Hand-over after the visit to the snack packer, second line.

They want a six-axis collaborative robot arm on its own pedestal. Fitted with a slim suction tool, it lifts filled bags out of tubs and lays them in trays. People work beside it and there is no room for a fence. They will move it to other jobs later, so it must be a general arm and not a bag machine.

What they need:
- 5 kg payload at the tool flange, 922 mm reach, 180°/s in every joint.
- Repeatability of ±0.05 mm, for the later assembly jobs.
- At least 150° of travel either way from straight in every joint; 140° is enough in the elbow.
- Arm no heavier than 24 kg without pedestal and tool, so that two people can lift it.
- Bags up to 350 g. The tool must go 150 mm down between bags and be no wider than 25 mm there. Their vacuum is 0.8 bar below atmosphere.
- Dust and splashes: IP54. No electrical cables hanging along the arm.
- It must hold its pose when power fails. Contact forces must be provable to ISO/TS 15066.

What it must fit:
- Tool face to ISO 9409-1-50-4-M6.
- Arm foot on four M8 bolts, 132 mm circle, as on their other stands.
- Mounting face 400 mm above the machine frame. The frame has four M10 anchors on a 165 mm circle and 220 mm square of free space.
- Our existing control cabinet: one cable with an M17 plug, carrying 48 V, a second 48 V line switched by the safety timer, and a CAN bus. Allow 300 W on average.

We expect 300 arms a year at a middle price. We are a robot builder with our own machine shop. Small, simple plastic moulds can be paid for; metal dies can't. Two fitters build the arms, so wiring has to be done on the bench and not inside a finished arm.

## Design

**1. What each axis must hold**

The payload weighs 49 N. The flange centre can lie 143 mm from the axis of wrist 1 (102 mm one way, 100 mm square to it), so at worst it is 425 + 395 + 143 = 963 mm from the shoulder's axis and asks 47 Nm there. The links add an estimated 57 Nm, so the shoulder needs about 104 Nm. The elbow carries less: 49 N x 0.538 m = 26 Nm, plus its links. At wrist 1 the payload gives 7 Nm, or about 9 Nm with the wrist's own weight. Wrist 2 sees 49 N x 0.1 m = 5 Nm. Wrist 3 sees only what hangs off its axis. The base turns about a vertical line and only accelerates.

**2. Links that pass beside each other**

A forked elbow keeps both arms in one plane. With tubes of 90 and 66 mm, the forearm's starting 85 mm from the axis, their edges meet at about 130° of bend (85 sin φ = 45 + 33 cos φ, φ = 51°). The brief asks 140°. So the joints sit side by side. The upper arm runs 138 mm beside the base axis and the forearm returns by the same amount. The tubes then pass with 138 - 45 - 33 = 60 mm between them. The lengths are 425 + 395 + 102 = 922 mm.

**3. Two drive sizes**

- A planetary gear with 3 arcmin of backlash moves the tool 0.8 mm at full reach, so every joint gets a 100:1 strain wave gear. The motor turns 3,000 rpm at 180°/s.
- Large drive, J1 to J3: 1.7 Nm x 100 x 0.72 = 122 Nm rated; the current limit sets 160 Nm peak.
- Small drive, J4 to J6: 0.2 Nm x 100 x 0.72 = 14 Nm rated, 30 Nm peak.
- One size throughout fails. The large drive's bought metal parts weigh about 1.2 kg more. Three of them at 0.82 m or beyond add some 30 Nm, and the shoulder would need 134 Nm.
- Six sizes would split 1,800 drives a year into small lots; two sizes make 900 of each.

**4. One bearing per output**

A crossed roller bearing takes tilt and thrust in one row and keeps the barrel short. The worst load is a brake stop: 2 Nm x 100 / 0.72 = 278 Nm. On the 58 mm roller circle this is 2 x 278 / 0.058 = 9.6 kN, against 18 kN static capacity.

Two encoders per joint read motor and output. Comparing them, together with motor current, also shows a collision, so there is no torque sensor.

**5. Wires through the middle**

Each joint has a tube through its rotor that turns only with the output, bored 13 mm (wrist 8 mm). The lead is held by a bush in the control board and a gland in the output flange. It twists only between them, over about 117 mm in a large joint. At 175° the outside of a 4.2 mm bundle leans about 3°.

The 6 mm vacuum hose can't share the wrist's 8 mm bore with a 2.8 mm lead, so it runs outside in a conduit on three holders.

**6. Joints between links without outside flanges**

Axial screws would need a flange at least 14 mm wider for their heads, and it would catch sleeves. Instead, a thin socket is drawn onto a spigot by radial screws, hidden under a flat rubber ring everywhere but at the foot. At J1 and J2, sixteen M4 at 4 kN give 64 kN. Up to 21 kN closes the widest fit. The rest holds (64 - 21) kN x 0.15 x 48 mm = 310 Nm, above the 278 Nm stop. A tenth less preload would leave 263 Nm, so the 4 kN must be proven on trial joints. The elbow's spigot is only 86 mm, but the wall behind its socket is thinner and takes an estimated 16 kN to close, so it grips as much: (64 - 16) kN x 0.15 x 43 mm = 310 Nm. This depends on the fit, so spigots are h6 and sockets H6. A 3 mm pin clocks each joint.

**7. Cast barrels, tube arms**

The T-shaped housings and the elbow bend are A356 sand castings round cores. Milling a shoulder housing from solid would start with a block of 4.7 kg. Between their seats, the housings' barrel walls are 4.5 to 5 mm.

The straight arms are 6061 tube with 4 mm walls, bonded over 25 mm, pinned and screwed. The forearm tube's turned end, 64 over 59 mm, is the weakest: a 278 Nm stop gives 39 MPa, or about 49 MPa if the screw heads take a fifth of the section. Tripled at a hole's edge, that is 147 MPa, under the alloy's 240 MPa yield.

**8. Holding still and not pinching**

Spring-applied brakes act on the motor shafts. The shoulder's 104 Nm asks about 1 Nm of a 2 Nm brake, and wrist 1 asks 0.09 of 0.4 Nm. The switched safety line alone feeds the coils. An acetal ring fills the gap between links to 0.3 mm, so no finger enters.

**9. Tool and pedestal**

The lance is 14 mm thick and its cup 20 mm. The cup's lip stands 179 mm beyond the adapter. At 0.8 bar, the 284 mm² inside its 19 mm lip pull 23 N against a bag's 3.4 N.

The column is 108 x 4 mm steel tube; 278 Nm gives it 8.5 MPa, and it yields at 235 MPa. Its sole is 200 mm across.

**Making**

- Castings: housings bored on the lathe and milled, the elbow bend milled at both ends, all drilled and painted; patterns and core boxes, no dies.
- Foot, arm ends, flanges and drive parts: turned, then drilled and milled where needed. Rotor shafts, output tubes and gear carriers are also ground.
- Output flanges: 7075, for their many small threads.
- Caps: ABS from three simple moulds, drafted, with the gate on a hidden flat.
- Conduit and plug holders: printed PA12. Their openings lie in several directions, and 300 to 600 a year don't pay for moulds with slides.
- Bought: gears, bearings, frameless motors, brakes, encoder rings, seals, connectors, hose parts.

**Assembly and service**

1. Build rotor and motor, then draw bearing, gear and motor together with long tie screws.
2. Slide this cartridge into its housing from the rear. Add output flange, boards and lead, and close the gland.
3. Bond the arm tubes, the upper one with the elbow joint.
4. Build upward from the foot, plugging the leads under the neighbour's open cover or, at J1 and J3, into the plug pair on the output flange. The last lead plugs into the tool board, whose flange then closes the arm.
5. Fit rubber rings and caps, then tool and conduit, and calibrate.

Each cap comes off with four screws and gives access to the boards and the brake release button.

**Check against the brief**

- Payload 5 kg: met on rated torque by estimate with its centre at the flange, 122 against 104 Nm at the shoulder and 14 against 9 Nm at wrist 1. For a load that stands farther out, wrist 1 sets the limit.
- Reach 922 mm: met, measured to the last joint's axis. Speed 180°/s: met at 3,000 rpm.
- Repeatability ±0.05 mm: to be tested.
- Travel: met for the bare arm, ±175°, elbow ±160°. Beyond about 165° the shoulder can bring the elbow against the pedestal, and the controller must stop it there. With the vacuum hose fitted: to be tested.
- Arm mass 24 kg: 21 kg by estimate; met if the first arm confirms it.
- Bags of 350 g: the cup is good for 0.4 kg; grip on creased film to be tested.
- Tool depth and width: met, 179 mm and 20 mm.
- IP54: O-rings, shaft seals and rubber rings are in place; foot lid and tool flange still need gaskets, and the open tool socket a cap; to be tested.
- No electrical cables along the arm: met; outside are only the vacuum hose with its conduit, and the supply cable that leaves the foot downward.
- Holding without power: met on brake torque; the drop before the brakes close is to be tested.
- ISO/TS 15066: to be tested. The 60 mm between the arms is less than the 100 mm ISO 13854 asks for a hand, so the controller must limit force there.
- Tool face, foot circle, 400 mm height, anchors and 220 mm space: met.
- Cabinet: plug, both supply lines and bus met; 300 W average to be measured.
- Wiring on the bench: met; in the arm, leads are only drawn through and plugged.
- Middle price: not costed.

**Weak spots still open**

- The rated torques lie within the gears' mean limits of 140 and 14 Nm (the small drive's 14.4 Nm once trimmed by the controller), but above the 87 and 10 Nm at which they reach catalogue life. Hard duty shortens it; by how much has to be worked out from the work cycle.
- The base bearing's static safety in a brake stop is at most 1.9; shocks call for 2. The large brakes must come down to 1.5 Nm, which gives up to 2.5 and still holds the shoulder.
- A wrist brake stop can reach 0.4 x 100 / 0.72 = 56 Nm, while the widest wrist fit grips about 54 Nm. The key pin takes the rest, but its play lets the joint slip first. The wrist needs 0.3 Nm brakes, which stop at 42 Nm.
- Travel limits are in software; there are no hard stops to protect the leads. Each joint must get one.
- The tool's output fuse is inside the tool body, so changing it means taking off the tool flange. A self-resetting limiter would spare that.

design.py (build123d, millimetres) builds the pieces and their assembly, and ends with product, the parts list, where each made piece names the folder of its shop programs. Its other words: bodies: what moves as one, the first standing still; joins: how the copies of a body hold; joints: a tree, each at 0 in the pose drawn; couples: gears, screws, belts and cables; order: each copy with the way it comes from, and how far; show: about six seconds of the product at work; stands: false if it is held, hung or bolted down; mounted: what a wall, door or bench holds; yearly: how many are made in a year; spec: the ratings, loads, sizes and flows of such a product; drives: what moves each axis; tools: tool points with their payload; unit: two parts of one bought reducer or screw; harnesses: wires and cables with their ends, holds and runs, cut to length; tolerances: datums, sizes and fits that matter, by piece. Part 1 of 3:

FILE: design.py
"""Six-axis collaborative arm, 5 kg payload and 922 mm reach, on its pedestal, with a suction lance and its conduit."""

import math
from collections import defaultdict, namedtuple
from functools import cache
from types import SimpleNamespace

from build123d import *


# Axes
SHOULDER_HEIGHT = 152
UPPER_ARM = 425
FOREARM = 395
ARM_OFFSET = 138  # from J1 to the upper arm's centre line
WRIST_OFFSET = 102  # from the forearm to J5, and from J4 to J6
FLANGE_OFFSET = 100  # from J5 to the flange face
AXES = ("base", "shoulder", "elbow", "wrist 1", "wrist 2", "wrist 3")
LIMITS = (175, 175, 160, 175, 175, 175)
POSE = (33, -36, 104, -22, 90, 0)  # from the arm standing straight up
FOOT_BEARING = -75  # the way the base socket points
RATIO, EFFICIENCY = 100, 0.72
SPEED = 180
PAYLOAD = 5

# Fits, on the diameter
PILOT = 0.04
GEAR_PILOT = 0.01  # for what centres the gear and the rotor
GEAR_BAND = 0.02  # the tolerance of each such bore and pilot that is turned
SPIGOT_PLAY = 0.01  # H6 and h6, between the links; each is gauged
RING_PLAY = 0.02  # H6 and g5, for the retaining compound under an encoder ring
SLIP = 0.09
PRESS = 0.03
S6 = {10: (0.023, 0.032), 17: (0.028, 0.039)}  # ISO 286, for an output tube in its flange's H7 bore
SEAT = 0.01  # a ball bearing's ring that turns with the rotor is so much tight (k5, N6), the other so much loose (H7, g6)
DOWEL_PRESS = 0.02  # P7, for an m6 dowel that nothing else keeps in
DOWEL_PLAY = 0.1  # of the output bearing's three dowels in the flange, which its pilot alone centres
DOWEL_POSITION = 0.02  # the zone in which the flange's dowel holes lie to that pilot
BOND = 0.1
LEAD = 0.5  # lead-in chamfer
BREAK = 0.3

# Metric screws; all that go into metal are set with medium thread locker, which also seals the holes that pass into the gear.
# Those in the output bearing's inner ring are grade 12.9, tightened to 2 Nm (M3), 4.5 Nm (M4) and 15 Nm (M6);
#   they grip the output flange with 230 Nm (wrist: 55), more than the drive's peak, and its dowels take what a brake stop asks beyond that.
# The rim screws between the links are grade 10.9, tightened crosswise to 2.2 kN (M3) and 4 kN (M4). At the widest fit they spend 14 to 21 kN in all on closing the socket;
#   at a friction of 0.15 the rest grips 300 Nm or more at J1 to J3, and 50 Nm in the wrist.
PITCH = {2: 0.4, 2.5: 0.45, 3: 0.5, 4: 0.7, 5: 0.8, 6: 1, 8: 1.25}
CLEAR = {2: 2.4, 2.5: 2.9, 3: 3.4, 4: 4.5, 5: 5.5, 6: 6.6, 8: 9, 10: 11}
CAP_HEAD = {2: 3.8, 2.5: 4.5, 3: 5.5, 4: 7, 5: 8.5, 6: 10, 8: 13}
KEY = {2: 1.5, 2.5: 2, 3: 2.5, 4: 3, 5: 4, 6: 5, 8: 6}
SINK = {3: 7, 4: 9.2}
COUNTERBORE = {2.5: 5.3}
FINE_PITCH = 1
NUT_PITCH = 0.5  # of the rotor shafts' nuts


def nonius(reader, pairs, pole, rows, d):
    """An encoder ring. The reader's pole width and the spacing of its two Hall rows fix both tracks, and the reader lies midway over them."""
    master = pairs * pole / math.pi
    return SimpleNamespace(reader=reader, pairs=pairs, pole=pole, d=d, read_radius=master - rows / 2)


def cartridge(**sizes):
    """A joint's drive line. Its z runs from the housing's front face toward the cover; the stations follow from the widths."""
    j = SimpleNamespace(**sizes)
    j.rated = int(j.motor_torque * RATIO * EFFICIENCY)
    j.race_foot = j.front_wall + 0.5
    j.tie_seat = j.front_wall + j.tie_m + 0.5
    j.cup_top = j.cup_foot + j.cup_length
    j.nose = j.cup_top + 0.5
    j.gear_top = j.nose + 1
    j.gear_foot = j.gear_top - j.gear_width
    j.wave_foot = j.cup_top - j.wave_width
    j.shaft_foot = j.cup_top - WAVE_RECESS
    j.spring = j.nose + SEAL_WIDTH + 1
    j.bearing_foot = j.spring + SPRING_HEIGHT
    j.bearing_top = j.bearing_foot + BEARING_WIDTH
    j.collar_top = j.bearing_top + j.end_winding
    j.stator_foot = j.bearing_top - j.winding_well
    j.stator_top = j.stator_foot + j.stator_length
    j.plate_foot = j.stator_top + 0.5
    j.support_top = j.plate_foot + PLATE_PILOT
    j.plate_top = j.plate_foot + PLATE_THICKNESS
    j.rear_foot = j.plate_top - BEARING_WIDTH
    j.control = j.plate_top + j.post_length
    j.drive = j.control + BOARD + BOARD_GAP
    j.track = j.control - READ_GAP
    j.tube_top = j.track - 2
    j.shaft_top = j.track - 2.5
    j.nut_top = j.shaft_top - MOTOR_RING_SEAT
    j.hub_top = j.nut_top - NUT_HEIGHT
    j.nut_thread = j.journal - 2
    j.ring_pilot = j.journal - 3
    j.tail_foot = j.tube_top - OUTPUT_RING_SEAT - RUN_OUT - BEARING_WIDTH
    j.flange_face = -j.gap - j.flange_thickness
    return j


# Drive lines
BEARING_WIDTH = 4  # series 67
SEAL_WIDTH = 4
KEY_M, KEY_LENGTH, KEY_DEPTH = 3, 5, 1.2  # the set screw in the stator's keyway
FLAT_DEPTH = 0.75  # under the brake hub
SLEEVE_M, SLEEVE_COLLAR = 2, 2.5
GRIP_RECESS, GRIP_CONE, GRIP_SQUEEZE = 3, 1.5, 0.6  # the gland in each output flange
HOLDER_HEIGHT, HOLDER_WALL, HOLDER_WINDOW = 24, 2, (16.4, 7.4)  # the window is the panel cut-out of a Micro-Fit 3.0 housing, 2 x 5
PILOT_LENGTH = 2
NOSE_RIM = 0.3  # outside the flexspline, the stator support's pilot reaches so much further into the ring gear
PLATE_THICKNESS, PLATE_PILOT = 5, 1.5
SPRING_HEIGHT = 1
WELL_CIRCLE, WELL_WIDTH = 59.5, 16  # the large stator's front end winding lies in this well, round the bearing's boss
MAGNET_RIM = 4  # magnets and their yoke, where they overhang the large rotor's hub
MOTOR_RING_SEAT, OUTPUT_RING_SEAT, RUN_OUT = 3, 5, 1.5
NUT_HEIGHT, NUT_WALL, NUT_PIN = 3, 3.5, 1.8
WAVE_RECESS = 1.5
CUP_WALL = 0.4
GUIDE_FOOT = 2  # where the dowel starts that clocks housing, bearing, carrier, ring gear and motor
BOARD = 1.6
BOARD_GAP = 5
READ_GAP = 1.5  # a reader 1 high, and 0.5 of air
OUTPUT_RING = nonius("iC-MU", pairs=32, pole=1.28, rows=3.6, d=29)
POST_ANGLES = (92, 242, 320)
PLATE_ANGLES = (45, 152, 220, 300)  # uneven, so that the rear plate fits one way
POST_THREAD, SHORT_STUD = 4.2, 5
BUSH = 7
STACKER_PINS, STACKER_PITCH, STACKER_BASE = 10, 1.27, 1.5
RISER_BEND, RISER_HEIGHT = 6, 3.5
# The large bridge. Its two rows of three transistors lie before and behind the pins of the motor's socket, which stand so far behind its mouth.
MOTOR_PINS, FET_ROW, FET_PITCH, FET_HEIGHT = 13.2, 5.6, 6, 1
PAD_SIZE, PAD_FREE, PAD_FITTED = (18, 6), 1.25, 1
SPREADER_SIDES, SPREADER_SHELF, SPREADER_SLOT = (-16, 10), 2.5, (14, 5)
SPREADER_CIRCLE, SPREADER_ANGLES, SPREADER_SCREW = 71, (-9, 8), 20
# guide, out_pin: diameter and length of dowels. pegs, of the bus sockets: diameter, how far behind the mouth, and how far apart.
# socket_angles, socket_reach: lead from the branch, lead from the bore, motor, brake, winding's thermistor
LARGE = cartridge(
    name="Large", size=25, motor_torque=1.7, peak=160, seat=85, gap=3, front_wall=5,
    flange="Large output flange", spigot=86, lap=10.5, rim_m=4, rim_count=16, flange_thickness=6, flange_well=62, hub=20, hub_length=16, tube=17, cable_bore=13, sleeve_circle=26,
    race=55, lip_seal=63, rollers=58, roller=6, static_kn=18, ring_top=18, fix_m=4, fix_count=16, fix_circle=75, fix_length=12, guide=(5, 50),
    out_m=4, out_count=12, out_circle=46, out_length=12, out_pin=(4, 12), out_pin_angles=(15, 135, 285), tie_m=4, tie_length=45,
    cup=62.4, cup_foot=16, cup_length=31.5, boss=40, boss_thickness=3, cup_m=6, cup_count=8, cup_circle=30, cup_screw=10,
    gear_pilot=67, gear_width=10, wave_width=10, wave_m=3, wave_circle=24, wave_length=12,
    journal=30, bearing=37, tail=23, magnet_bore=32, stator=76, stator_bore=55, stator_length=30, end_winding=3.5, winding_well=3, shrink=0.08,
    small_m=2.5, brake=62, brake_length=12, brake_m=3, brake_circle=55, brake_screw=12, motor_ring=nonius("iC-MU", pairs=64, pole=1.28, rows=3.6, d=56),
    post_length=17, post_stud=4, post_circle=70, post_flats=4.5, board=84, board_hole=18, bundle=4.2, lead_radius=34.5, lead_slot=15, plug_slot=18, riser=36,
    stacker_at=(22, -9), pegs=(3, 4.7, 7.7), coil_lead=9, socket_angles=(135, 270, 40, -30, 0), socket_reach=(20, 21, 21, 11, 11))
BROAD = SimpleNamespace(**vars(LARGE) | {"flange": "Shoulder output flange", "spigot": 96, "flange_well": 72})  # in J1 and J2, whose wide necks must be thin sockets too
SMALL = cartridge(
    name="Small", size=14, motor_torque=0.2, peak=30, seat=58, gap=2, front_wall=4,
    flange="Small output flange", spigot=58, lap=8, rim_m=3, rim_count=12, flange_thickness=4.5, flange_well=37, hub=13, hub_length=11.5, tube=10, cable_bore=8, sleeve_circle=17,
    race=35, lip_seal=42, rollers=36, roller=4.5, static_kn=7, ring_top=14, fix_m=3, fix_count=8, fix_circle=50, fix_length=10, guide=(4, 35),
    out_m=3, out_count=8, out_circle=28, out_length=8, out_pin=(3, 8), out_pin_angles=(22.5, 157.5, 292.5), tie_m=3, tie_length=35,
    cup=35.4, cup_foot=12.5, cup_length=20.5, boss=27, boss_thickness=2.4, cup_m=4, cup_count=8, cup_circle=20, cup_screw=8,
    gear_pilot=42, gear_width=6, wave_width=6.5, wave_m=2, wave_circle=15.5, wave_length=8,
    journal=20, bearing=27, tail=15, magnet_bore=22, stator=50, stator_bore=30, stator_length=14, end_winding=3, winding_well=0, shrink=0.06,
    small_m=2, brake=40, brake_length=9, brake_m=2, brake_circle=35, brake_screw=10, motor_ring=nonius("iC-MU200", pairs=32, pole=2, rows=4, d=44.5),
    post_length=15, post_stud=3, post_circle=52.5, post_flats=4, board=58, board_hole=14, bundle=2.8, lead_radius=22.7, lead_slot=8, plug_slot=15, riser=26.5,
    stacker_at=(12.5, -6), pegs=(1.7, 3.3, 10), coil_lead=6.5, socket_angles=(138, 270, 42, -22), socket_reach=(17, 14, 13.5, 12))

# Housings. cross: from the front face to the branch's axis; branch: from the barrel's axis to the branch's end
SHOULDER = SimpleNamespace(name="Shoulder", j=BROAD, d=113, wall=5, length=124, cross=66, neck=108, blend=8, rear_bore=99, core=80, wear_bore=100, cap=95, cap_wall=2.5, ring_height=6.5)
ELBOW = SimpleNamespace(name="Elbow", j=LARGE, d=98, wall=4.5, length=124, cross=66, neck=90, blend=10, rear_bore=86, core=70, wear_bore=91, cap=81, cap_wall=2.5, ring_height=6.5)
WRIST = SimpleNamespace(name="Wrist", j=SMALL, d=72, wall=4.5, length=94, cross=53, neck=69, blend=4, rear_bore=59, core=52, wear_bore=63, cap=56, cap_wall=2, ring_height=6)
SHOULDER.branch = ARM_OFFSET - SHOULDER.cross - LARGE.gap
ELBOW.branch = 62
WRIST.branch = WRIST_OFFSET - WRIST.cross - SMALL.gap
WEAR_STEP = 2
WEAR_PLAY = 0.3
BAND = 1  # the flat rings' thickness
BAND_STRETCH = 1.2  # on the diameter
GASKET_CORD, GASKET_GAP, GASKET_LEDGE = 1.5, 1.2, 2
LIP_WALL, LIP_LENGTH = 1.3, 2.2
GATE_FLAT = 0.5  # on a cap's brim, outside the O-ring's track; it keeps the gate's vestige off the housing
COVER_M, COVER_COUNT, COVER_SEAT, COVER_POCKET = 2, 4, 1.5, 4.4
REAR_RIM = 9  # the cored room ends so far under the mouth
PIN, PIN_LENGTH, PIN_PROUD, PIN_DROP = 3, 6, 2, 3  # the dowel that clocks each spigot
KEYWAY_PLAY, KEYWAY_REACH, KEYWAY_DEPTH, KEYWAY_CORNER = 0.03, 3.2, 5, 1.1
ZERO_HOLE, ZERO_DEPTH, ZERO_ANGLE, ZERO_MARGIN = 3, 2, 90, 2.5  # a pair across each gap, in line at the axis's zero, for the mastering gauge

# Arm tubes. bore: of the turned ends; way: through the spigots in them; strap: the thickness of their conduit holders
UPPER_TUBE = SimpleNamespace(d=ELBOW.neck, wall=4, bore=83, way=ELBOW.core, screws=10, strap=4.5, start=104, end=UPPER_ARM - ELBOW.branch)
FORE_TUBE = SimpleNamespace(d=66, wall=4, bore=59, way=45, screws=6, strap=3.2, start=85, end=340)
TUBE_LAP = 25
TUBE_BAND = 8
TUBE_M = 3
ROOT_COLLAR = 14
CLIP_HOLE, CLIP_STATION, CLIP_RISE, CLIP_LOOP = 4, 19, 5, 4.5  # the cable clips in the spigots
BEND_DROP = ARM_OFFSET - ELBOW.cross  # from J3's front face to the forearm's centre line
BEND_START, BEND_END = 18, 78
BEND_WALL, BEND_MOUTH = 5, 82

# Foot and pedestal
FOOT_D, FOOT_RIM, FOOT_WAIST, FOOT_ROOM = 149, 22, 58, 100
FOOT_HEIGHT = SHOULDER_HEIGHT - SHOULDER.cross - LARGE.gap
BOLT_CIRCLE, BOLT_M, BOLT_SEAT, BOLT_POCKET, BOLT_START = 132, 8, 14, 17, 45
DOWEL, DOWEL_LENGTH, DOWEL_ANGLES = 6, 16, (90, 255)  # not opposite, so that the foot fits one way
FOOT_WAY, FOOT_LEDGE, EARTH_M, EARTH_CIRCLE, EARTH_ANGLE = 70, 10, 4, 81, 60
LID_D, LID_THICKNESS, LID_RECESS, LID_CIRCLE = 120, 3, 3.5, 109
INLET_M, INLET_HEIGHT, INLET_THREAD, INLET_SPOT = 12, 12, 10, 21
SPOT_DEPTH = 1  # of the faces on which sockets, buttons and hose fitting seal
PLUG_M, PLUG_D, PLUG_REACH, PLUG_DROP = 17, 18, 27, 28
PEDESTAL_HEIGHT = 400
COLUMN_D, COLUMN_WALL, HEAD_D, HEAD_THICKNESS, PLATE, PLATE_HOLE = 108, 4, 148, 11, 12, 80
CORD, CORD_BEARING, CORD_HEIGHT = 9.5, 53, 245
SOLE_D, SOLE_CIRCLE, ANCHOR_M = 200, 165, 10
PLATE_BREAK = 0.5  # on the cut edges of sole and head

# Tool end, in J6's frame; the flange is ISO 9409-1-50-4-M6
TOOL_FACE = WRIST.cross - FLANGE_OFFSET
ISO_PILOT, ISO_PILOT_LENGTH, ISO_RECESS, ISO_RECESS_DEPTH, ISO_CIRCLE, ISO_M, ISO_PIN = 63, 6.5, 31.5, 6, 50, 6, 6
TOOL_D, TOOL_ROOM, TOOL_SPLIT, TOOL_M = 68, 52, -35.5, 2.5
TOOL_SCREW_SEAT, TOOL_SEAT_WALL = 4.5, 0.8
TOOL_CIRCLE = ISO_PILOT - COUNTERBORE[TOOL_M] - 2 * TOOL_SEAT_WALL
TOOL_PIN_CIRCLE, TOOL_PIN_ANGLE = 58, 191  # the dowel between flange and body
LIGHT_BORE, LIGHT_HEIGHT, LAMPS = 64, 6, 8
PORT_M, PORT_Z, PORT_LENGTH, PORT_SPOT = 8, -17.5, 9, 14
PORT_ANGLES = (0, 135, 225)  # the socket, then both buttons
TOOL_BOARD_D, TOOL_BOARD_CIRCLE, TOOL_SPACER, TOOL_POCKET = 50, 40, 4, 48
TOOL_BOARD_ANGLES = (67.5, 180, 292.5)
TOOL_BOARD_Z = TOOL_SPLIT + TOOL_SPACER
PORT_PLUG_RADIUS = 15

# Pins of the sockets
BUS = ("+48V", "GND", "SAFE", "CANH", "CANL")
WRIST_RAIL = "WRIST"
HEAVY_BUS = ("+48V", "+48V", "+48V", "SAFE", "CANH", "GND", "GND", "GND", WRIST_RAIL, "CANL")
WINDING = ("T_MOTOR", "GND")
PHASES = ("U", "V", "W")
COIL = ("SAFE", "COIL")
TOOL_RAIL = "TOOL"
PORT_NETS = ((TOOL_RAIL, "GND", "DO1", "DO2", "DI1", "DI2", "AI", "AO"), ("TEACH", "GND"), ("RECORD", "GND"))

# Suction tool; its z runs away from the flange
ADAPTER_THICKNESS, ADAPTER_HUB, ADAPTER_LENGTH, ADAPTER_PILOT = 5, 24, 32, 3
AIR_WAY, AIR_PORT, AIR_ANGLE = 6, 11, -90
FITTING_M, FITTING_D, FITTING_LENGTH, FITTING_SPOT = 5, 10, 16, 11
LANCE_D, LANCE_LENGTH, LANCE_GRIP, LANCE_NOSE, LANCE_NOSE_LENGTH = 14, 175, 14, 9, 8
BARB_D, BARB_NECK = 10.5, 4
CUP_D, CUP_LENGTH = 20, 26

# Conduit holders: the station along the link, and the turn about it
CONDUIT, STRAP_WIDTH, EYE_RISE, EYE_WALL, SADDLE, SLIT, NUT_POCKET = 15.8, 10, 23, 3, 16, 3, 2
UPPER_HOLDER = (121, 110)
FORE_HOLDERS = ((200, 70), (323, 60))
SPOUT_LENGTH, SPOUT_HEAD, SPOUT_HEAD_LENGTH, HOSE = 60, 21, 18, 6
HOSE_LOOP = ([-170, 140, 928], [-135, 230, 935], [-140, 250, 1000], [-150, 190, 1055], [-130, 95, 1090])
ELBOW_LOOP = ([155, -155, 965], [240, -215, 895], [280, -255, 810], [255, -265, 735], [185, -250, 695], [90, -215, 670])
BASE_LOOP = ([-25, -140, 545], [-60, -130, 460], [-40, -120, 370], [10, -110, 305], [60, -100, 250], [75, -90, 150], [95, -95, 70], [190, -90, 35], [260, 10, 35], [190, 110, 30], [60, 130, 10])
BASE_CABLE = ([60, -40, 120], [90, -50, 35], [190, -60, 6])

UP = (Align.CENTER, Align.CENTER, Align.MIN)
DOWN = (Align.CENTER, Align.CENTER, Align.MAX)


# Features

def frame(origin, z, x):
    return Plane(origin, x_dir=x, z_dir=z).location


def half_section(*corners):
    """The sketch of a turned piece from its corners (diameter, z); a third number chamfers that corner."""
    plain = [Vector(c[0] / 2, c[1]) for c in corners]
    points = []
    for k, corner in enumerate(corners):
        neighbours = (plain[k - 1], plain[(k + 1) % len(plain)])
        points += [plain[k] + (n - plain[k]).normalized() * corner[2] for n in neighbours] if len(corner) > 2 else [plain[k]]
    with BuildSketch(Plane.XZ) as sketch:
        Polygon(*points, align=None)
    return sketch.sketch


def ring_section(bore, d, z0, z1):
    return half_section((bore, z0), (d, z0), (d, z1), (bore, z1))


def notches(inner, width, angles, z=0, corner=None):
    """The sketch of slots that run outward from a radius and are open at the rim."""
    length = 4 * width
    with BuildSketch(Plane.XY.offset(z)) as sketch:
        with Locations(*[Rot(0, 0, a) * Pos(inner + length / 2, 0) for a in angles]):
            if corner:
                RectangleRounded(length, width, corner)
            else:
                SlotOverall(length, width)
    return sketch.sketch


def spread(count, start=0):
    return [start + 360 * k / count for k in range(count)]


def on_face(circle, angles, z, out=1):
    """Places on a bolt circle; each one's z points out of the face."""
    return [Rot(0, 0, a) * frame((circle / 2, 0, z), (0, 0, out), (1, 0, 0)) for a in angles]


def on_rim(d, angles, z):
    """Places round a cylinder; each one's z points outward."""
    return [Rot(0, 0, a) * frame((d / 2, 0, z), (1, 0, 0), (0, 0, 1)) for a in angles]


def moved(place, places):
    return [place * p for p in places]


Holes = namedtuple("Holes", "name places d depth through pitch sink reamed flat", defaults=(True, 0, 0, False, False))


def clearance(name, places, m, depth, sink=0):
    return Holes(name, places, CLEAR[m], depth, sink=sink)


def tapped(name, places, m, depth, through=False, pitch=None):
    return Holes(name, places, m, depth, through, pitch or PITCH[m])


def counterbores(name, places, d, depth):
    return Holes(name, places, d, depth, through=False, flat=True)


def reamed(name, places, d, depth, through=False):
    return Holes(name, places, d, depth, through, reamed=True)


def drill(*patterns):
    """Cuts hole patterns in the part being built. A blind thread's core hole goes two pitches deeper."""
    for h in patterns:
        air = BAND if h.sink else 0.1
        mouth = [(h.sink + 2 * air, air), (h.d, (h.d - h.sink) / 2)] if h.sink else [(h.d, air)]
        core = [(h.d - h.pitch, -h.depth), (h.d - h.pitch, -h.depth - 2 * h.pitch)] if h.pitch and not h.through else []
        wall = [*mouth, (h.d, -h.depth), *core]
        hole = Solid.revolve(half_section((0, air), *wall, (0, wall[-1][1])).face(), 360, Axis.Z)
        with Locations(*h.places):
            add(hole, mode=Mode.SUBTRACT)


# Hole patterns that two pieces share

def rim_places(j, d):
    return on_rim(d, spread(j.rim_count, 180 / j.rim_count), -j.gap - j.lap / 2)


def socket_holes(j, d, place=Location(), deeper=0):
    return clearance("rim screw holes", moved(place, rim_places(j, d)), j.rim_m, (d - j.spigot) / 2 + 1, SINK[j.rim_m] + 2 * deeper)


def key_pin_hole(j):
    return reamed("key pin hole", on_rim(j.spigot, [0], -j.gap - PIN_DROP), PIN, PIN_LENGTH - PIN_PROUD)


def keyway(j, place=Location()):
    """The sketch, on the mouth of a socket, of the slot for a spigot's key pin."""
    with BuildSketch(Plane(place * Pos(0, 0, -j.gap))) as sketch:
        with Locations((j.spigot / 2, 0)):
            RectangleRounded(2 * KEYWAY_REACH, PIN + KEYWAY_PLAY, KEYWAY_CORNER)
    return sketch.sketch


def zero_hole(j, d, turn=0, place=Location()):
    """On the link that a joint's flange carries; turn is that link's angle to the housing at zero."""
    return reamed("zero hole", moved(place, on_rim(d, [ZERO_ANGLE + turn], -j.gap - j.lap - ZERO_MARGIN)), ZERO_HOLE, ZERO_DEPTH)


def tube_places(tube, d, z):
    return on_rim(d, spread(tube.screws, 180 / tube.screws), z)


def spigot_holes(tube, z, place=Location()):
    return tapped("tube screw threads", moved(place, tube_places(tube, tube.bore, z)), TUBE_M, (tube.bore - tube.way) / 2 + 0.5, True)


def spigot_pin_hole(tube, z, place=Location(), angle=0):
    return reamed("tube pin hole", moved(place, on_rim(tube.bore, [angle], z)), PIN, PIN_LENGTH - PIN_PROUD)


def clip_place(tube, z):
    """On the inside of a spigot whose shoulder is at z; its z points to the axis."""
    return frame((tube.way / 2, 0, z + CLIP_STATION), (-1, 0, 0), (0, 0, 1))


def clip_hole(tube, z, place=Location()):
    return Holes("clip hole", moved(place, on_rim(tube.bore, [0], z + CLIP_STATION)), CLIP_HOLE, (tube.bore - tube.way) / 2 + 0.5)


def fix_places(j, z):
    """The guide dowel takes the first place on this circle."""
    return on_face(j.fix_circle, spread(j.fix_count)[1:], z, -1)


def guide_places(j, z):
    return on_face(j.fix_circle, [0], z, -1)


def guide_hole(j, z, depth, through=True):
    return Holes("guide dowel hole", guide_places(j, z), j.guide[0] + 0.1, depth, through)


def tie_places(j, z):
    return on_face(j.fix_circle, spread(j.fix_count, 180 / j.fix_count), z, -1)


def out_places(j, z):
    return on_face(j.out_circle, spread(j.out_count), z, -1)


def out_pin_places(j, z):
    return on_face(j.out_circle, j.out_pin_angles, z, -1)


def cup_places(j, z):
    return on_face(j.cup_circle, spread(j.cup_count, 180 / j.cup_count), z)


def sleeve_places(j, z):
    return on_face(j.sleeve_circle, spread(2, 90), z, -1)


def key_places(j, d):
    return on_rim(d, [90], (j.stator_foot + j.stator_top) / 2)


def wave_places(j, z):
    return on_face(j.wave_circle, spread(4, 45), z, -1)


def plate_places(j, z):
    return on_face((j.seat + j.stator) / 2, PLATE_ANGLES, z)


def brake_places(j, z):
    return on_face(j.brake_circle, spread(3, 30), z)


def post_places(j, z):
    return on_face(j.post_circle, POST_ANGLES, z)


def spreader_places(z, out=1):
    return on_face(SPREADER_CIRCLE, SPREADER_ANGLES, z, out)


def cap_seat(h):
    return h.rear_bore + 2 * GASKET_LEDGE


def cover_circle(h):
    return cap_seat(h) + 2 * COVER_M


def cover_places(h, z):
    return on_face(cover_circle(h), spread(COVER_COUNT, 45), z)


def bolt_places(z, out=1):
    return on_face(BOLT_CIRCLE, spread(4, BOLT_START), z, out)


def dowel_places(z, out):
    return on_face(BOLT_CIRCLE, DOWEL_ANGLES, z, out)


def earth_place():
    return on_face(EARTH_CIRCLE, [EARTH_ANGLE], FOOT_HEIGHT - LARGE.lap - FOOT_LEDGE, -1)[0]


def lid_places(z):
    return on_face(LID_CIRCLE, spread(4, 22.5), z, -1)


def tool_places(z):
    return on_face(TOOL_CIRCLE, spread(LAMPS, 180 / LAMPS), z, -1)


def tool_pin_hole(out, depth):
    return reamed("dowel hole", on_face(TOOL_PIN_CIRCLE, [TOOL_PIN_ANGLE], TOOL_SPLIT, out), PIN, depth)


def tool_board_places(z):
    return on_face(TOOL_BOARD_CIRCLE, TOOL_BOARD_ANGLES, z)


# Pedestal and foot

def plate_section(d, thickness):
    return half_section((PLATE_HOLE, 0), (d, 0, PLATE_BREAK), (d, thickness, PLATE_BREAK), (PLATE_HOLE, thickness))


def pedestal_sole_holes():
    return [clearance("anchor holes", on_face(SOLE_CIRCLE, spread(4, 45), PLATE), ANCHOR_M, PLATE, CLEAR[ANCHOR_M] + 2 * PLATE_BREAK)]


def make_pedestal_sole():
    with BuildPart() as sole:
        revolve(plate_section(SOLE_D, PLATE), Axis.Z)
        drill(*pedestal_sole_holes())
    return sole.part


def pedestal_column_holes():
    return [tapped("cable clamp thread", on_rim(COLUMN_D, [CORD_BEARING], CORD_HEIGHT - PLATE), 4, COLUMN_WALL + 0.5, True)]


def make_pedestal_column():
    with BuildPart() as column:
        revolve(ring_section(COLUMN_D - 2 * COLUMN_WALL, COLUMN_D, 0, PEDESTAL_HEIGHT - PLATE - HEAD_THICKNESS), Axis.Z)
        drill(*pedestal_column_holes())
    return column.part


def pedestal_head_holes():
    return [tapped("foot bolt threads", bolt_places(HEAD_THICKNESS), BOLT_M, HEAD_THICKNESS, True), reamed("dowel holes", dowel_places(HEAD_THICKNESS, 1), DOWEL - DOWEL_PRESS, DOWEL_LENGTH / 2)]


def make_pedestal_head():
    with BuildPart() as head:
        revolve(plate_section(HEAD_D, HEAD_THICKNESS), Axis.Z)
        drill(*pedestal_head_holes())
    return head.part


FOOT_JOINT = Pos(0, 0, FOOT_HEIGHT + LARGE.gap)


def foot_holes():
    inlet = on_rim(FOOT_D - 2 * SPOT_DEPTH, [0], INLET_HEIGHT)
    return [clearance("bolt holes", bolt_places(0, -1), BOLT_M, BOLT_SEAT),
            reamed("dowel holes", dowel_places(0, -1), DOWEL, DOWEL_LENGTH / 2 + 2),
            tapped("lid screw threads", lid_places(LID_RECESS), 3, 6.5),
            counterbores("socket's sealing face", on_rim(FOOT_D, [0], INLET_HEIGHT), INLET_SPOT, SPOT_DEPTH),
            Holes("lead way", inlet, INLET_M - FINE_PITCH, (FOOT_D - FOOT_ROOM) / 2),
            tapped("socket thread", inlet, INLET_M, INLET_THREAD + 2, pitch=FINE_PITCH),
            socket_holes(BROAD, SHOULDER.neck, FOOT_JOINT, BAND),
            zero_hole(LARGE, SHOULDER.neck, -90, FOOT_JOINT),
            tapped("earth screw thread", on_face(EARTH_CIRCLE, [EARTH_ANGLE], FOOT_HEIGHT - LARGE.lap), EARTH_M, FOOT_LEDGE, True)]


def make_foot():
    """A hollow bell that takes J1's output flange in its neck."""
    rim, neck, floor = FOOT_D / 2, SHOULDER.neck / 2, FOOT_HEIGHT - LARGE.lap
    with BuildPart() as foot:
        with BuildSketch(Plane.XZ):
            with BuildLine():
                Polyline((neck, FOOT_WAIST), (neck, FOOT_HEIGHT), (0, FOOT_HEIGHT), (0, 0), (rim - LEAD, 0), (rim, LEAD), (rim, FOOT_RIM), (rim - 7, FOOT_RIM + 6))
                RadiusArc((rim - 7, FOOT_RIM + 6), (neck, FOOT_WAIST), 41)
            make_face()
        revolve(axis=Axis.Z)
        revolve(half_section((0, 0), (LID_D + 0.5, 0), (LID_D + 0.5, LID_RECESS), (FOOT_ROOM, LID_RECESS), (FOOT_ROOM, 36), (FOOT_ROOM - 6, floor - FOOT_LEDGE), (FOOT_WAY, floor - FOOT_LEDGE),
                             (FOOT_WAY, floor), (BROAD.spigot, floor), (BROAD.spigot, FOOT_HEIGHT - LEAD), (BROAD.spigot + 2 * LEAD, FOOT_HEIGHT), (0, FOOT_HEIGHT)), Axis.Z, mode=Mode.SUBTRACT)
        extrude(notches((BOLT_CIRCLE - BOLT_POCKET) / 2, BOLT_POCKET, spread(4, BOLT_START), BOLT_SEAT), FOOT_WAIST, mode=Mode.SUBTRACT)
        extrude(keyway(BROAD, FOOT_JOINT), -KEYWAY_DEPTH, mode=Mode.SUBTRACT)
        drill(*foot_holes())
    return foot.part


def foot_lid_holes():
    return [clearance("screw holes", lid_places(0), 3, LID_THICKNESS, SINK[3])]


def make_foot_lid():
    with BuildPart() as lid:
        Cylinder(LID_D / 2, LID_THICKNESS, align=UP)
        drill(*foot_lid_holes())
    return lid.part


# Housings and covers

def branch_frame(h):
    """The frame of the joint or fitting that the branch receives."""
    return frame((h.branch + h.j.gap, 0, h.cross), (1, 0, 0), (0, 0, 1))


@cache
def blended_tee(d, neck, cross, blend):
    """A barrel and its branch, both overlong, with the blend between them."""
    with BuildPart() as tee:
        with Locations((0, 0, cross)):
            Cylinder(d / 2, 2 * d, rotation=(0, 0, 180))
        with BuildSketch(Plane.YZ):
            with Locations((0, cross)):
                Circle(neck / 2)
        extrude(amount=d)
        fillet([e for e in tee.edges() if e.geom_type not in (GeomType.CIRCLE, GeomType.LINE)], blend)
    return tee.part


def socket_room(j):
    """The bore that takes an output flange, in that joint's frame."""
    return half_section((0, -j.gap - j.lap), (j.spigot, -j.gap - j.lap), (j.spigot, -j.gap - LEAD), (j.spigot + 2 * LEAD, -j.gap), (0, -j.gap))


def spigot_waste(tube, z):
    """What is cut off a neck to leave the spigot for a tube, from its shoulder at z."""
    d = tube.bore - BOND
    return half_section((d, z), (2 * d, z), (2 * d, z + TUBE_LAP), (d - 2 * LEAD, z + TUBE_LAP), (d, z + TUBE_LAP - LEAD))


def housing_bore(h):
    """Corners of the barrel's inside, from the front: seal seat, cartridge seat, board room, cap seat."""
    j, ledge = h.j, h.length - h.cap_wall - GASKET_GAP
    seat_top = j.stator_top - j.end_winding
    return [(j.lip_seal, 0), (j.lip_seal, j.front_wall - LEAD), (j.lip_seal + 2 * LEAD, j.front_wall), (j.seat, j.front_wall), (j.seat, seat_top),
            (h.rear_bore, seat_top + h.rear_bore - j.seat), (h.rear_bore, ledge), (cap_seat(h), ledge), (cap_seat(h), h.length)]


def cored_rooms(h):
    """Corners of the two rooms that stay as cast: between the seats of bearing and motor, and round the brake and the boards."""
    j, room = h.j, h.d - 2 * h.wall
    spans = (((j.seat, j.ring_top), (j.seat, j.bearing_top)), ((h.rear_bore, j.stator_top - j.end_winding + h.rear_bore - j.seat + 1), (h.rear_bore, h.length - REAR_RIM)))
    return [[(d0, z0), (room, z0 + (room - d0) / 2 + 2), (room, z1 - (room - d1) / 2 - 2), (d1, z1)] for (d0, z0), (d1, z1) in spans]


def housing_holes(h):
    j, branch, station = h.j, branch_frame(h), TUBE_BAND / 2 - h.j.gap
    if h is ELBOW:
        radial = [spigot_holes(UPPER_TUBE, station, branch), spigot_pin_hole(UPPER_TUBE, station, branch), clip_hole(UPPER_TUBE, -j.gap, branch)]
    else:
        radial = [socket_holes(j, h.neck - 2 * BAND, branch), zero_hole(j, h.neck, 0, branch)]
    return [clearance("cartridge screw holes", fix_places(j, 0), j.fix_m, j.front_wall), reamed("guide dowel hole", guide_places(j, 0), j.guide[0], j.front_wall, True),
            tapped("cover screw threads", cover_places(h, h.length), COVER_M, 5.5), reamed("zero hole", on_rim(h.d, [ZERO_ANGLE], WEAR_STEP + 2 * ZERO_MARGIN), ZERO_HOLE, ZERO_DEPTH), *radial]


def housing(h):
    """A T-shaped cored casting. The elbow's branch is a spigot for the arm tube; the others are sockets."""
    j, branch = h.j, branch_frame(h)
    along = Axis((0, 0, h.cross), (1, 0, 0))
    end = h.branch + (TUBE_LAP if h is ELBOW else 0)
    with BuildPart() as shell:
        add(blended_tee(h.d, h.neck, h.cross, h.blend))
        with Locations((end, 0, 0)):
            Box(2 * h.d, 2 * h.d, h.length, align=(Align.MAX, Align.CENTER, Align.MIN), mode=Mode.INTERSECT)
        revolve(half_section((0, 0), *housing_bore(h), (0, h.length)), Axis.Z, mode=Mode.SUBTRACT)
        for room in cored_rooms(h):
            revolve(half_section((0, room[0][1]), *room, (0, room[-1][1])), Axis.Z, mode=Mode.SUBTRACT)
        with Locations(frame((0, 0, h.cross), (1, 0, 0), (0, 0, 1))):
            Cylinder(h.core / 2, end, align=UP, mode=Mode.SUBTRACT)
        if h is ELBOW:
            revolve(branch * spigot_waste(UPPER_TUBE, -j.gap), along, mode=Mode.SUBTRACT)
        else:
            revolve(branch * socket_room(j), along, mode=Mode.SUBTRACT)
            revolve(branch * ring_section(h.neck - 2 * BAND, 2 * h.neck, -j.gap - j.lap, 0), along, mode=Mode.SUBTRACT)
            extrude(keyway(j, branch), -KEYWAY_DEPTH, mode=Mode.SUBTRACT)
        revolve(ring_section(h.wear_bore, 2 * h.d, 0, WEAR_STEP), Axis.Z, mode=Mode.SUBTRACT)
        drill(*housing_holes(h))
    return shell.part


def cover_ring_holes(h):
    return [clearance("screw holes", cover_places(h, COVER_SEAT), COVER_M, COVER_SEAT)]


def cover_ring(h):
    """The crowned bezel that clamps the cap on its O-ring."""
    bore, rim = h.cap / 2, h.d / 2
    with BuildPart() as ring:
        with BuildSketch(Plane.XZ):
            with BuildLine():
                Polyline((bore + 1, h.ring_height), (bore, h.ring_height), (bore, 0), (rim, 0), (rim, 1))
                RadiusArc((bore + 1, h.ring_height), (rim, 1), 12)
            make_face()
        revolve(axis=Axis.Z)
        extrude(notches((cover_circle(h) - COVER_POCKET) / 2, COVER_POCKET, spread(COVER_COUNT, 45), COVER_SEAT), h.ring_height, mode=Mode.SUBTRACT)
        drill(*cover_ring_holes(h))
    return ring.part


def cap_brim(h):
    return cap_seat(h) - 0.3


def gate_flat(h):
    """The sketch of what the flat takes off a cap's brim."""
    with BuildSketch() as sketch:
        with Locations((cap_brim(h) / 2, 0)):
            Rectangle(2 * GATE_FLAT, h.cap)
    return sketch.sketch


def cap_outside(h):
    brim, skirt = cap_brim(h), h.cap - 0.2
    return [(brim, -h.cap_wall), (brim, 0), (skirt, 0), (skirt - 0.3, h.ring_height, 1), (0, h.ring_height)]


def cap_inside(h):
    mouth = h.cap - 2 * h.cap_wall
    return [(0, h.ring_height - h.cap_wall), (mouth - 0.4, h.ring_height - h.cap_wall, BREAK), (mouth, -h.cap_wall)]


def cap(h):
    """A drafted hat whose brim lies in the housing's mouth; the lip under it keeps the O-ring on its ledge."""
    lip, tip = h.rear_bore - 0.3, -h.cap_wall - LIP_LENGTH
    with BuildPart() as hat:
        revolve(half_section(*cap_outside(h), *cap_inside(h)), Axis.Z)
        revolve(half_section((lip, -h.cap_wall), (lip - 2 * LIP_WALL, -h.cap_wall), (lip - 2 * LIP_WALL + 0.1, tip), (lip - 0.3, tip)), Axis.Z)
        extrude(gate_flat(h), -h.cap_wall, mode=Mode.SUBTRACT)
    return hat.part


def wear_ring(h):
    bore, face = h.wear_bore - 0.1, WEAR_PLAY - h.j.gap
    with BuildPart() as ring:
        revolve(half_section((bore, face), (h.d, face, 1), (h.d, WEAR_STEP), (bore, WEAR_STEP, BREAK)), Axis.Z)
    return ring.part


def make_flat_ring(d, width):
    """Stretched 1 to 2% over the screw heads; drawn with its fitted outside and a bore a little under its seat"""
    with BuildPart() as band:
        revolve(ring_section(d - 2 * BAND - BAND_STRETCH, d, 0, width), Axis.Z)
    return band.part


def make_cap_gasket(h):
    with BuildPart() as gasket:
        Torus((h.rear_bore + GASKET_CORD) / 2, GASKET_CORD / 2)
    return gasket.part


# Arms

def tube_holes(tube):
    step, stations = tube.d - 2 * BAND, (TUBE_BAND / 2, tube.end - tube.start - TUBE_BAND / 2)
    return [clearance("screw holes", [p for z in stations for p in tube_places(tube, step, z)], TUBE_M, tube.wall, SINK[TUBE_M]),
            reamed("pin holes", [p for z in stations for p in on_rim(step, [0], z)], PIN, tube.wall, True)]


def arm_tube(tube):
    """Stock tube, with a bore for a spigot and a step for a flat ring at each end."""
    length, step, inside, deep = tube.end - tube.start, tube.d - 2 * BAND, tube.d - 2 * tube.wall, TUBE_LAP + 1
    end = [(inside, deep + 1), (tube.bore, deep), (tube.bore, 0, LEAD), (step, 0), (step, TUBE_BAND), (tube.d, TUBE_BAND)]
    with BuildPart() as arm:
        revolve(half_section(*end, *[(c[0], length - c[1], *c[2:]) for c in reversed(end)]), Axis.Z)
        drill(*tube_holes(tube))
    return arm.part


def fitting_top(h, tube):
    """Where the tube starts, in the frame of the branch that holds its end fitting."""
    return (tube.start if tube is UPPER_TUBE else FOREARM - tube.end) - h.branch - h.j.gap


def fitting_holes(h, tube):
    j, top = h.j, fitting_top(h, tube)
    return [tapped("rim screw threads", rim_places(j, j.spigot), j.rim_m, (j.spigot - tube.way) / 2 + 0.5, True), key_pin_hole(j), spigot_holes(tube, top + TUBE_BAND / 2),
            spigot_pin_hole(tube, top + TUBE_BAND / 2, angle=0 if tube is UPPER_TUBE else 180), clip_hole(tube, top)]


def end_fitting(h, tube, collar):
    """Joins a tube to a housing's branch: a spigot for each, and between them a collar that flares from the one to the other."""
    j, top = h.j, fitting_top(h, tube)
    low, high, plug = LEAD - j.gap - j.lap, top + TUBE_LAP, j.spigot - SPIGOT_PLAY
    wide, narrow = (h.neck / 2, collar - j.gap), (tube.d / 2, top)
    middle = ((wide[0] + narrow[0]) / 2, (wide[1] + narrow[1]) / 2)
    with BuildPart() as fitting:
        revolve(half_section((tube.way, low, LEAD), (plug, low, LEAD), (plug, -j.gap), (tube.bore - BOND, top), (tube.bore - BOND, high, LEAD), (tube.way, high, LEAD)), Axis.Z)
        with BuildSketch(Plane.XZ):
            with BuildLine():
                Polyline(narrow, (tube.way / 2 + 1, top), (tube.way / 2 + 1, -j.gap), (h.neck / 2, -j.gap), wide)
                TangentArc(wide, middle, tangent=(0, 1))
                TangentArc(narrow, middle, tangent=(0, -1))
            make_face()
        revolve(axis=Axis.Z)
        drill(*fitting_holes(h, tube))
    return fitting.part


def bend_body(wall=0):
    """The swept part of the elbow bend, or with a wall the room in it, through four rows: inner edge (x, z), outer edge (x, z), half width."""
    big, small, shift = ELBOW.d / 2 - wall, FORE_TUBE.d / 2 - wall, wall / 2
    rows = [((big, -BEND_START), (-big, -BEND_START), big),
            ((big, -BEND_START - 13 - shift), (-big, -BEND_START - 42 + shift), big),
            ((BEND_END - 18 - shift, small - BEND_DROP), (4 + shift, -small - BEND_DROP), small),
            ((BEND_END, small - BEND_DROP), (BEND_END, -small - BEND_DROP), small)]
    half_circle = [1, 1 / 3, 1 / 3, 1]
    sides = [Face.make_bezier_surface([[(a[0], 0, a[1]), (a[0], 2 * s * w, a[1]), (b[0], 2 * s * w, b[1]), (b[0], 0, b[1])] for a, b, w in rows], [half_circle] * 4) for s in (1, -1)]
    rims = [e for side in sides for e in side.edges()]
    ends = [Face(Wire([e for e in rims if abs(e.center().Z + BEND_START) < 0.01])), Face(Wire([e for e in rims if abs(e.center().X - BEND_END) < 0.01]))]
    return Solid(Shell(sides + ends))


FOREARM_LINE = frame((0, 0, -BEND_DROP), (1, 0, 0), (0, 0, 1))


def bend_room(beyond):
    """The cored inside of the elbow bend, which runs on beyond both ends."""
    wide, narrow, mouth, tip = ELBOW.d - 2 * BEND_WALL, FORE_TUBE.d - 2 * BEND_WALL, beyond - LARGE.gap, FORE_TUBE.start + TUBE_LAP + beyond
    with BuildPart() as room:
        add(bend_body(BEND_WALL))
        revolve(half_section((0, -BEND_START), (wide, -BEND_START), (BEND_MOUTH, 3 - BEND_START), (BEND_MOUTH, mouth), (0, mouth)), Axis.Z)
        revolve(FOREARM_LINE * half_section((0, BEND_END), (narrow, BEND_END), (FORE_TUBE.way, FORE_TUBE.start), (FORE_TUBE.way, tip), (0, tip)), Axis(FOREARM_LINE))
    return room.part


def elbow_bend_holes():
    station = FORE_TUBE.start + TUBE_BAND / 2
    return [socket_holes(LARGE, ELBOW.d - 2 * BAND), zero_hole(LARGE, ELBOW.d, 180), spigot_holes(FORE_TUBE, station, FOREARM_LINE), spigot_pin_hole(FORE_TUBE, station, FOREARM_LINE),
            clip_hole(FORE_TUBE, FORE_TUBE.start, FOREARM_LINE)]


def make_elbow_bend():
    """A cored casting that turns from J3's output flange into the forearm; built in J3's frame."""
    j = LARGE
    with BuildPart() as bend:
        add(bend_body())
        with Locations((0, 0, -j.gap)):
            Cylinder(ELBOW.d / 2, BEND_START - j.gap, align=DOWN)
        with Locations(FOREARM_LINE * Pos(0, 0, BEND_END)):
            Cylinder(FORE_TUBE.d / 2, FORE_TUBE.start + TUBE_LAP - BEND_END, align=UP)
        add(bend_room(1), mode=Mode.SUBTRACT)
        revolve(socket_room(j), Axis.Z, mode=Mode.SUBTRACT)
        revolve(ring_section(ELBOW.d - 2 * BAND, ELBOW.d + 2, -j.gap - j.lap, 0), Axis.Z, mode=Mode.SUBTRACT)
        revolve(FOREARM_LINE * spigot_waste(FORE_TUBE, FORE_TUBE.start), Axis(FOREARM_LINE), mode=Mode.SUBTRACT)
        extrude(keyway(j), -KEYWAY_DEPTH, mode=Mode.SUBTRACT)
        drill(*elbow_bend_holes())
    return bend.part


# Made pieces of the drive line

def output_flange_holes(j):
    return [clearance("output screw holes", out_places(j, j.flange_face), j.out_m, j.flange_thickness), tapped("sleeve screw threads", sleeve_places(j, j.flange_face), SLEEVE_M, j.flange_thickness, True),
            reamed("dowel holes", out_pin_places(j, j.flange_face), j.out_pin[0] + DOWEL_PLAY, j.flange_thickness, True), tapped("rim screw threads", rim_places(j, j.spigot), j.rim_m, 2 * j.rim_m + 1), key_pin_hole(j)]


def output_flange(j):
    """Its hub is the pilot in the output bearing and holds the output tube; its rim is the spigot onto which the rim screws draw the next link's thin socket."""
    rim, hub, low, top, face = j.spigot - SPIGOT_PLAY, j.hub - PILOT, -j.gap - j.lap, j.hub_length - j.gap, j.flange_face
    with BuildPart() as flange:
        revolve(half_section((j.tube, face, BREAK), (j.flange_well, face), (j.flange_well, low, LEAD), (rim, low, LEAD), (rim, -j.gap, BREAK), (hub, -j.gap), (hub, top, BREAK), (j.tube, top, BREAK),
                             (j.tube, face + 4), (j.cable_bore + 0.5, face + 4), (j.cable_bore + 0.5, face + 3), (j.tube, face + 3)), Axis.Z)
        drill(*output_flange_holes(j))
    return flange.part


def output_tube(j):
    """Shields the wires from the rotor, and brings the output's turn back to its encoder ring. It is pressed into the flange, slides in the tail bearing and ends in the ring's pilot."""
    low, hub_top, seat, d, step, pilot = j.flange_face + 4, j.hub_length - j.gap, j.tube + PRESS, j.tube - SEAT, j.tube_top - OUTPUT_RING_SEAT - LEAD, j.tube - RING_PLAY
    with BuildPart() as tube:
        revolve(half_section((j.cable_bore, low, BREAK), (seat, low, BREAK), (seat, hub_top), (d, hub_top), (d, step), (pilot, step), (pilot, j.tube_top, BREAK), (j.cable_bore, j.tube_top, BREAK)), Axis.Z)
    return tube.part


def sleeve_rim(j):
    return j.sleeve_circle + 5


def cable_sleeve_holes(j):
    return [clearance("screw holes", sleeve_places(j, -SLEEVE_COLLAR), SLEEVE_M, SLEEVE_COLLAR)]


def cable_sleeve(j):
    """The gland's follower: screwed down on the output flange, its cone closes the rubber grip on the wires."""
    mouth, throat = j.tube - GRIP_SQUEEZE, j.tube - GRIP_SQUEEZE - 2 * GRIP_CONE
    with BuildPart() as sleeve:
        revolve(half_section((throat, -SLEEVE_COLLAR), (sleeve_rim(j), -SLEEVE_COLLAR), (sleeve_rim(j), 0, BREAK), (mouth, 0), (throat, -GRIP_CONE)), Axis.Z)
        drill(*cable_sleeve_holes(j))
    return sleeve.part

def make_plug_holder():
    """A bridge on the cable sleeve of J1 and J3. The bore lead's housing snaps into its window by its panel ears, so the plug pair turns with the flange."""
    length, width = HOLDER_WINDOW
    with BuildPart() as holder:
        Cylinder(sleeve_rim(LARGE) / 2, HOLDER_WALL, align=DOWN)
        with BuildSketch():
            RectangleRounded(length + 10, width + 6, 1)
        extrude(amount=-HOLDER_HEIGHT)
        with BuildSketch(Plane.XZ):
            with Locations((0, -HOLDER_HEIGHT / 2)):
                RectangleRounded(length + 4, HOLDER_HEIGHT - 2 * HOLDER_WALL, 1)
        extrude(amount=width, both=True, mode=Mode.SUBTRACT)
        with Locations((0, 0, -HOLDER_HEIGHT)):
            Box(length, width, HOLDER_WALL, align=UP, mode=Mode.SUBTRACT)
        Cylinder(LARGE.bundle, HOLDER_WALL, align=DOWN, mode=Mode.SUBTRACT)
        drill(clearance("screw holes", sleeve_places(LARGE, -HOLDER_WALL), SLEEVE_M, HOLDER_WALL))
    return holder.part


def gear_carrier_holes(j):
    return [clearance("tie screw holes", tie_places(j, j.ring_top), j.tie_m, j.gear_foot - j.ring_top), guide_hole(j, j.ring_top, j.gear_foot - j.ring_top)]


def gear_carrier(j):
    """Spaces and centres the ring gear on the output bearing."""
    d = j.seat - 0.4
    with BuildPart() as carrier:
        revolve(half_section((j.gear_pilot, j.ring_top, BREAK), (d, j.ring_top, LEAD), (d, j.gear_foot, LEAD), (j.gear_pilot, j.gear_foot, BREAK)), Axis.Z)
        drill(*gear_carrier_holes(j))
    return carrier.part


def stator_support_holes(j):
    places, floor, pitch = tie_places(j, j.gear_top), j.stator_foot - j.gear_top, PITCH[j.tie_m]
    return [Holes("core holes", places, j.tie_m - pitch, floor + 4 * pitch, through=False), tapped("tie screw threads", places, j.tie_m, floor, True),
            guide_hole(j, j.gear_top, GUIDE_FOOT + j.guide[1] + 0.5 - j.gear_top, False),
            tapped("plate screw threads", plate_places(j, j.support_top), j.small_m, 5.5), tapped("set screw thread", key_places(j, j.seat), KEY_M, (j.seat - j.stator) / 2 + 0.5, True)]


def well_section(j):
    return ring_section(WELL_CIRCLE - WELL_WIDTH, WELL_CIRCLE + WELL_WIDTH, j.stator_foot, j.bearing_top)


def stator_support(j):
    """A cup that is shrunk onto the stator; its floor holds the input seal, the wave spring and the rotor's floating bearing."""
    d, nose, seat, rib, seal_top = j.seat - SLIP, j.gear_pilot - GEAR_PILOT, j.bearing + SEAT, j.bearing - 4, j.nose + SEAL_WIDTH
    room, tip = j.cup + 2, j.nose - NOSE_RIM
    with BuildPart() as support:
        revolve(half_section((j.bearing, j.nose, BREAK), (room, j.nose), (room, tip), (nose, tip, BREAK), (nose, j.gear_top), (d, j.gear_top, LEAD), (d, j.support_top, BREAK), (j.stator, j.support_top, BREAK),
                             (j.stator, j.bearing_top), (seat, j.bearing_top, BREAK), (seat, j.spring), (rib, j.spring), (rib, seal_top), (j.bearing, seal_top)), Axis.Z)
        if j.winding_well:
            revolve(well_section(j), Axis.Z, mode=Mode.SUBTRACT)
        drill(*stator_support_holes(j))
    return support.part


def rotor_shaft_holes(j):
    return [tapped("wave generator threads", wave_places(j, j.shaft_foot), j.wave_m, j.wave_m + 2)]


def across_flats(j):
    return j.journal - 2 * FLAT_DEPTH


def rotor_shaft(j):
    """From the front: hardened journal for seal and bearing, collar, seat for the magnet ring, journal for the rear bearing and the brake hub (with two flats), thread for the nut, pilot for the encoder ring."""
    bore, journal, magnet, thread, collar, tail = j.tube + 1, j.journal + SEAT, j.magnet_bore + PRESS, j.nut_thread, j.magnet_bore + 3, j.tail - SEAT
    stop, flats, step, pilot, neck = j.collar_top, j.plate_top + LEAD, j.hub_top - RUN_OUT, j.ring_pilot - RING_PLAY, j.nut_top - BREAK
    with BuildPart() as shaft:
        revolve(half_section((bore, j.shaft_foot), (journal, j.shaft_foot, LEAD), (journal, j.bearing_top), (j.journal + 2, j.bearing_top), (collar, j.bearing_top + 1.5), (collar, stop), (magnet, stop),
                             (magnet, j.rear_foot, BREAK), (journal, j.rear_foot), (journal, step, BREAK), (thread, step), (thread, neck), (pilot, neck), (pilot, j.shaft_top, BREAK),
                             (tail, j.shaft_top, BREAK), (tail, j.tail_foot), (j.tail - 2, j.tail_foot), (j.tail - 2, j.tail_foot - 1), (bore, j.tail_foot - 2)), Axis.Z)
        with Locations(*on_face(across_flats(j) - PILOT, spread(2, 90), flats)):
            Box(2 * FLAT_DEPTH, j.journal, step - flats, align=(Align.MIN, Align.CENTER, Align.MIN), mode=Mode.SUBTRACT)
        drill(*rotor_shaft_holes(j))
    return shaft.part


def shaft_nut_holes(j):
    return [Holes("holes for the pin spanner", on_face(j.nut_thread + NUT_WALL, spread(4), j.nut_top), NUT_PIN, NUT_HEIGHT)]


def shaft_nut(j):
    """Clamps brake hub and rear bearing against the shaft's shoulder. It is set with thread locker to 6 Nm (wrist: 3 Nm), and the bonded encoder ring on its face bars its way back."""
    d = j.nut_thread + 2 * NUT_WALL
    with BuildPart() as nut:
        revolve(half_section((j.nut_thread, j.hub_top), (d, j.hub_top, BREAK), (d, j.nut_top), (j.nut_thread, j.nut_top)), Axis.Z)
        drill(*shaft_nut_holes(j))
    return nut.part


SPREADER = Rot(0, 0, LARGE.socket_angles[2] + 90)
SPREADER_TOP = LARGE.drive - FET_HEIGHT - PAD_FITTED
SPREADER_LEG = LARGE.brake / 2 + 0.5
SPREADER_RIM = LARGE.board / 2
SPREADER_TIP = LARGE.board_hole / 2 + 4
SPREADER_SEAT = LARGE.plate_foot + SPREADER_SCREW + 0.5


def motor_pins():
    """The middle pin of the large motor socket, in the heat spreader's frame."""
    foot, run, reach = risers(LARGE)["J3"]
    return (SPREADER.inverse() * Pos(foot + run * (reach + MOTOR_PINS))).position


def heat_spreader_holes():
    return [counterbores("screw seats", spreader_places(SPREADER_TOP), COUNTERBORE[LARGE.small_m], SPREADER_TOP - SPREADER_SEAT),
            clearance("screw holes", spreader_places(LARGE.plate_top, -1), LARGE.small_m, SPREADER_SEAT - LARGE.plate_top)]


def make_heat_spreader():
    """Its shelf lies between the boards, under the bridge's transistors; its leg takes their heat to the rear plate, and so by the stator support to the casting. All three faces have heat paste."""
    left, right = SPREADER_SIDES
    corner, pins = (Align.MIN, Align.MIN, Align.MIN), motor_pins()
    with BuildPart() as spreader:
        with Locations((0, 0, LARGE.plate_top)):
            Cylinder(SPREADER_RIM, SPREADER_TOP - LARGE.plate_top, align=UP, rotation=(0, 0, 180))
        with Locations((SPREADER_TIP, left, LARGE.plate_top)):
            Box(SPREADER_RIM, right - left, SPREADER_TOP, align=corner, mode=Mode.INTERSECT)
            Box(SPREADER_LEG - SPREADER_TIP, right - left, SPREADER_TOP - SPREADER_SHELF - LARGE.plate_top, align=corner, mode=Mode.SUBTRACT)
        with BuildSketch(Plane.XY.offset(SPREADER_TOP)):
            with Locations((pins.X, pins.Y)):
                SlotOverall(*SPREADER_SLOT)
        extrude(amount=-SPREADER_SHELF, mode=Mode.SUBTRACT)
        drill(*heat_spreader_holes())
    return spreader.part


def rear_plate_holes(j):
    rim = j.plate_top - j.support_top
    spreader = [tapped("spreader screw threads", moved(SPREADER, spreader_places(j.plate_top)), j.small_m, PLATE_THICKNESS, True)] if j is LARGE else []
    return [clearance("screw holes", plate_places(j, j.plate_top), j.small_m, rim), *spreader,
            tapped("brake screw threads", brake_places(j, j.plate_top), j.brake_m, PLATE_THICKNESS, True),
            tapped("post threads", post_places(j, j.plate_top), j.small_m, PLATE_THICKNESS if j.post_circle < j.stator else rim, True)]


def rear_plate(j):
    """Closes the motor, and carries the rotor's fixed bearing, the brake and the boards; the motor leads pass its notch. The bearing slides into its H7 seat, and the brake traps it."""
    d, pilot, seat, shoulder = j.seat - 0.2, j.stator - GEAR_PILOT, j.bearing + SEAT, j.bearing - 3
    with BuildPart() as plate:
        revolve(half_section((shoulder, j.plate_foot, BREAK), (pilot, j.plate_foot, BREAK), (pilot, j.support_top), (d, j.support_top), (d, j.plate_top), (seat, j.plate_top, BREAK), (seat, j.rear_foot),
                             (shoulder, j.rear_foot)), Axis.Z)
        extrude(notches(j.brake / 2, j.lead_slot, [180], j.plate_foot, 2.5), PLATE_THICKNESS, mode=Mode.SUBTRACT)
        drill(*rear_plate_holes(j))
    return plate.part


def risers(j):
    """For each socket of a drive board: where its wires come up, the way they then run, and how far it is to the socket's mouth."""
    feet = (Vector(j.riser, 0), Vector(0, 0), Vector(-j.riser, 0), Vector(0.5 - j.riser, -j.coil_lead), Vector(0.5 - j.lead_radius, 1.5 - j.lead_slot / 2))
    return {ref: (foot, Vector(1, 0).rotate(Axis.Z, a), reach) for ref, foot, a, reach in zip(("J1", "J2", "J3", "J4", "J6"), feet, j.socket_angles, j.socket_reach)}


def round_board(j, hole, notch):
    """A joint's board, notched to a radius for the motor and brake leads, and opposite for the plug from the branch."""
    with BuildPart() as board:
        revolve(ring_section(hole, j.board, 0, BOARD), Axis.Z)
        extrude(notches(notch, 2 * j.coil_lead + 5, [180], 0, 2), BOARD, mode=Mode.SUBTRACT)
        extrude(notches(notch, j.plug_slot, [0], 0, 2), BOARD, mode=Mode.SUBTRACT)
        drill(Holes("post holes", post_places(j, BOARD), j.small_m + 0.2, BOARD))
    return board.part


def control_blank(j):
    """It holds the bush for the lead from the bore, and its notches keep the other leads off the motor's encoder ring."""
    left, right = SPREADER_SIDES
    with BuildPart() as board:
        add(round_board(j, BUSH, j.motor_ring.d / 2 + 2))
        if j is LARGE:
            extrude(SPREADER * Pos(0, (left + right) / 2) * notches(SPREADER_LEG - 1, right - left + 2, [0], 0, 2), BOARD, mode=Mode.SUBTRACT)
    return board.part


def drive_outline(j):
    return round_board(j, j.board_hole, j.riser - j.bundle - 1)


def drive_blank(j):
    """Two pegs under each bus socket take the push of its plug."""
    d, behind, apart = j.pegs
    pegs = [Pos(foot + run * (reach + behind) + run.rotate(Axis.Z, side) * apart / 2) * Pos(0, 0, BOARD) for foot, run, reach in map(risers(j).get, ("J1", "J2")) for side in (-90, 90)]
    with BuildPart() as board:
        add(drive_outline(j))
        drill(Holes("peg holes", pegs, d, BOARD))
    return board.part


# Bought pieces of the drive line, without their balls and teeth

def raceway(j, d):
    """Corners of the V in which the crossed rollers run, from the front."""
    plane, depth = (j.race_foot + j.ring_top) / 2, j.roller / math.sqrt(2)
    return [(d, plane - depth), (d + 2 * depth, plane), (d, plane + depth)]
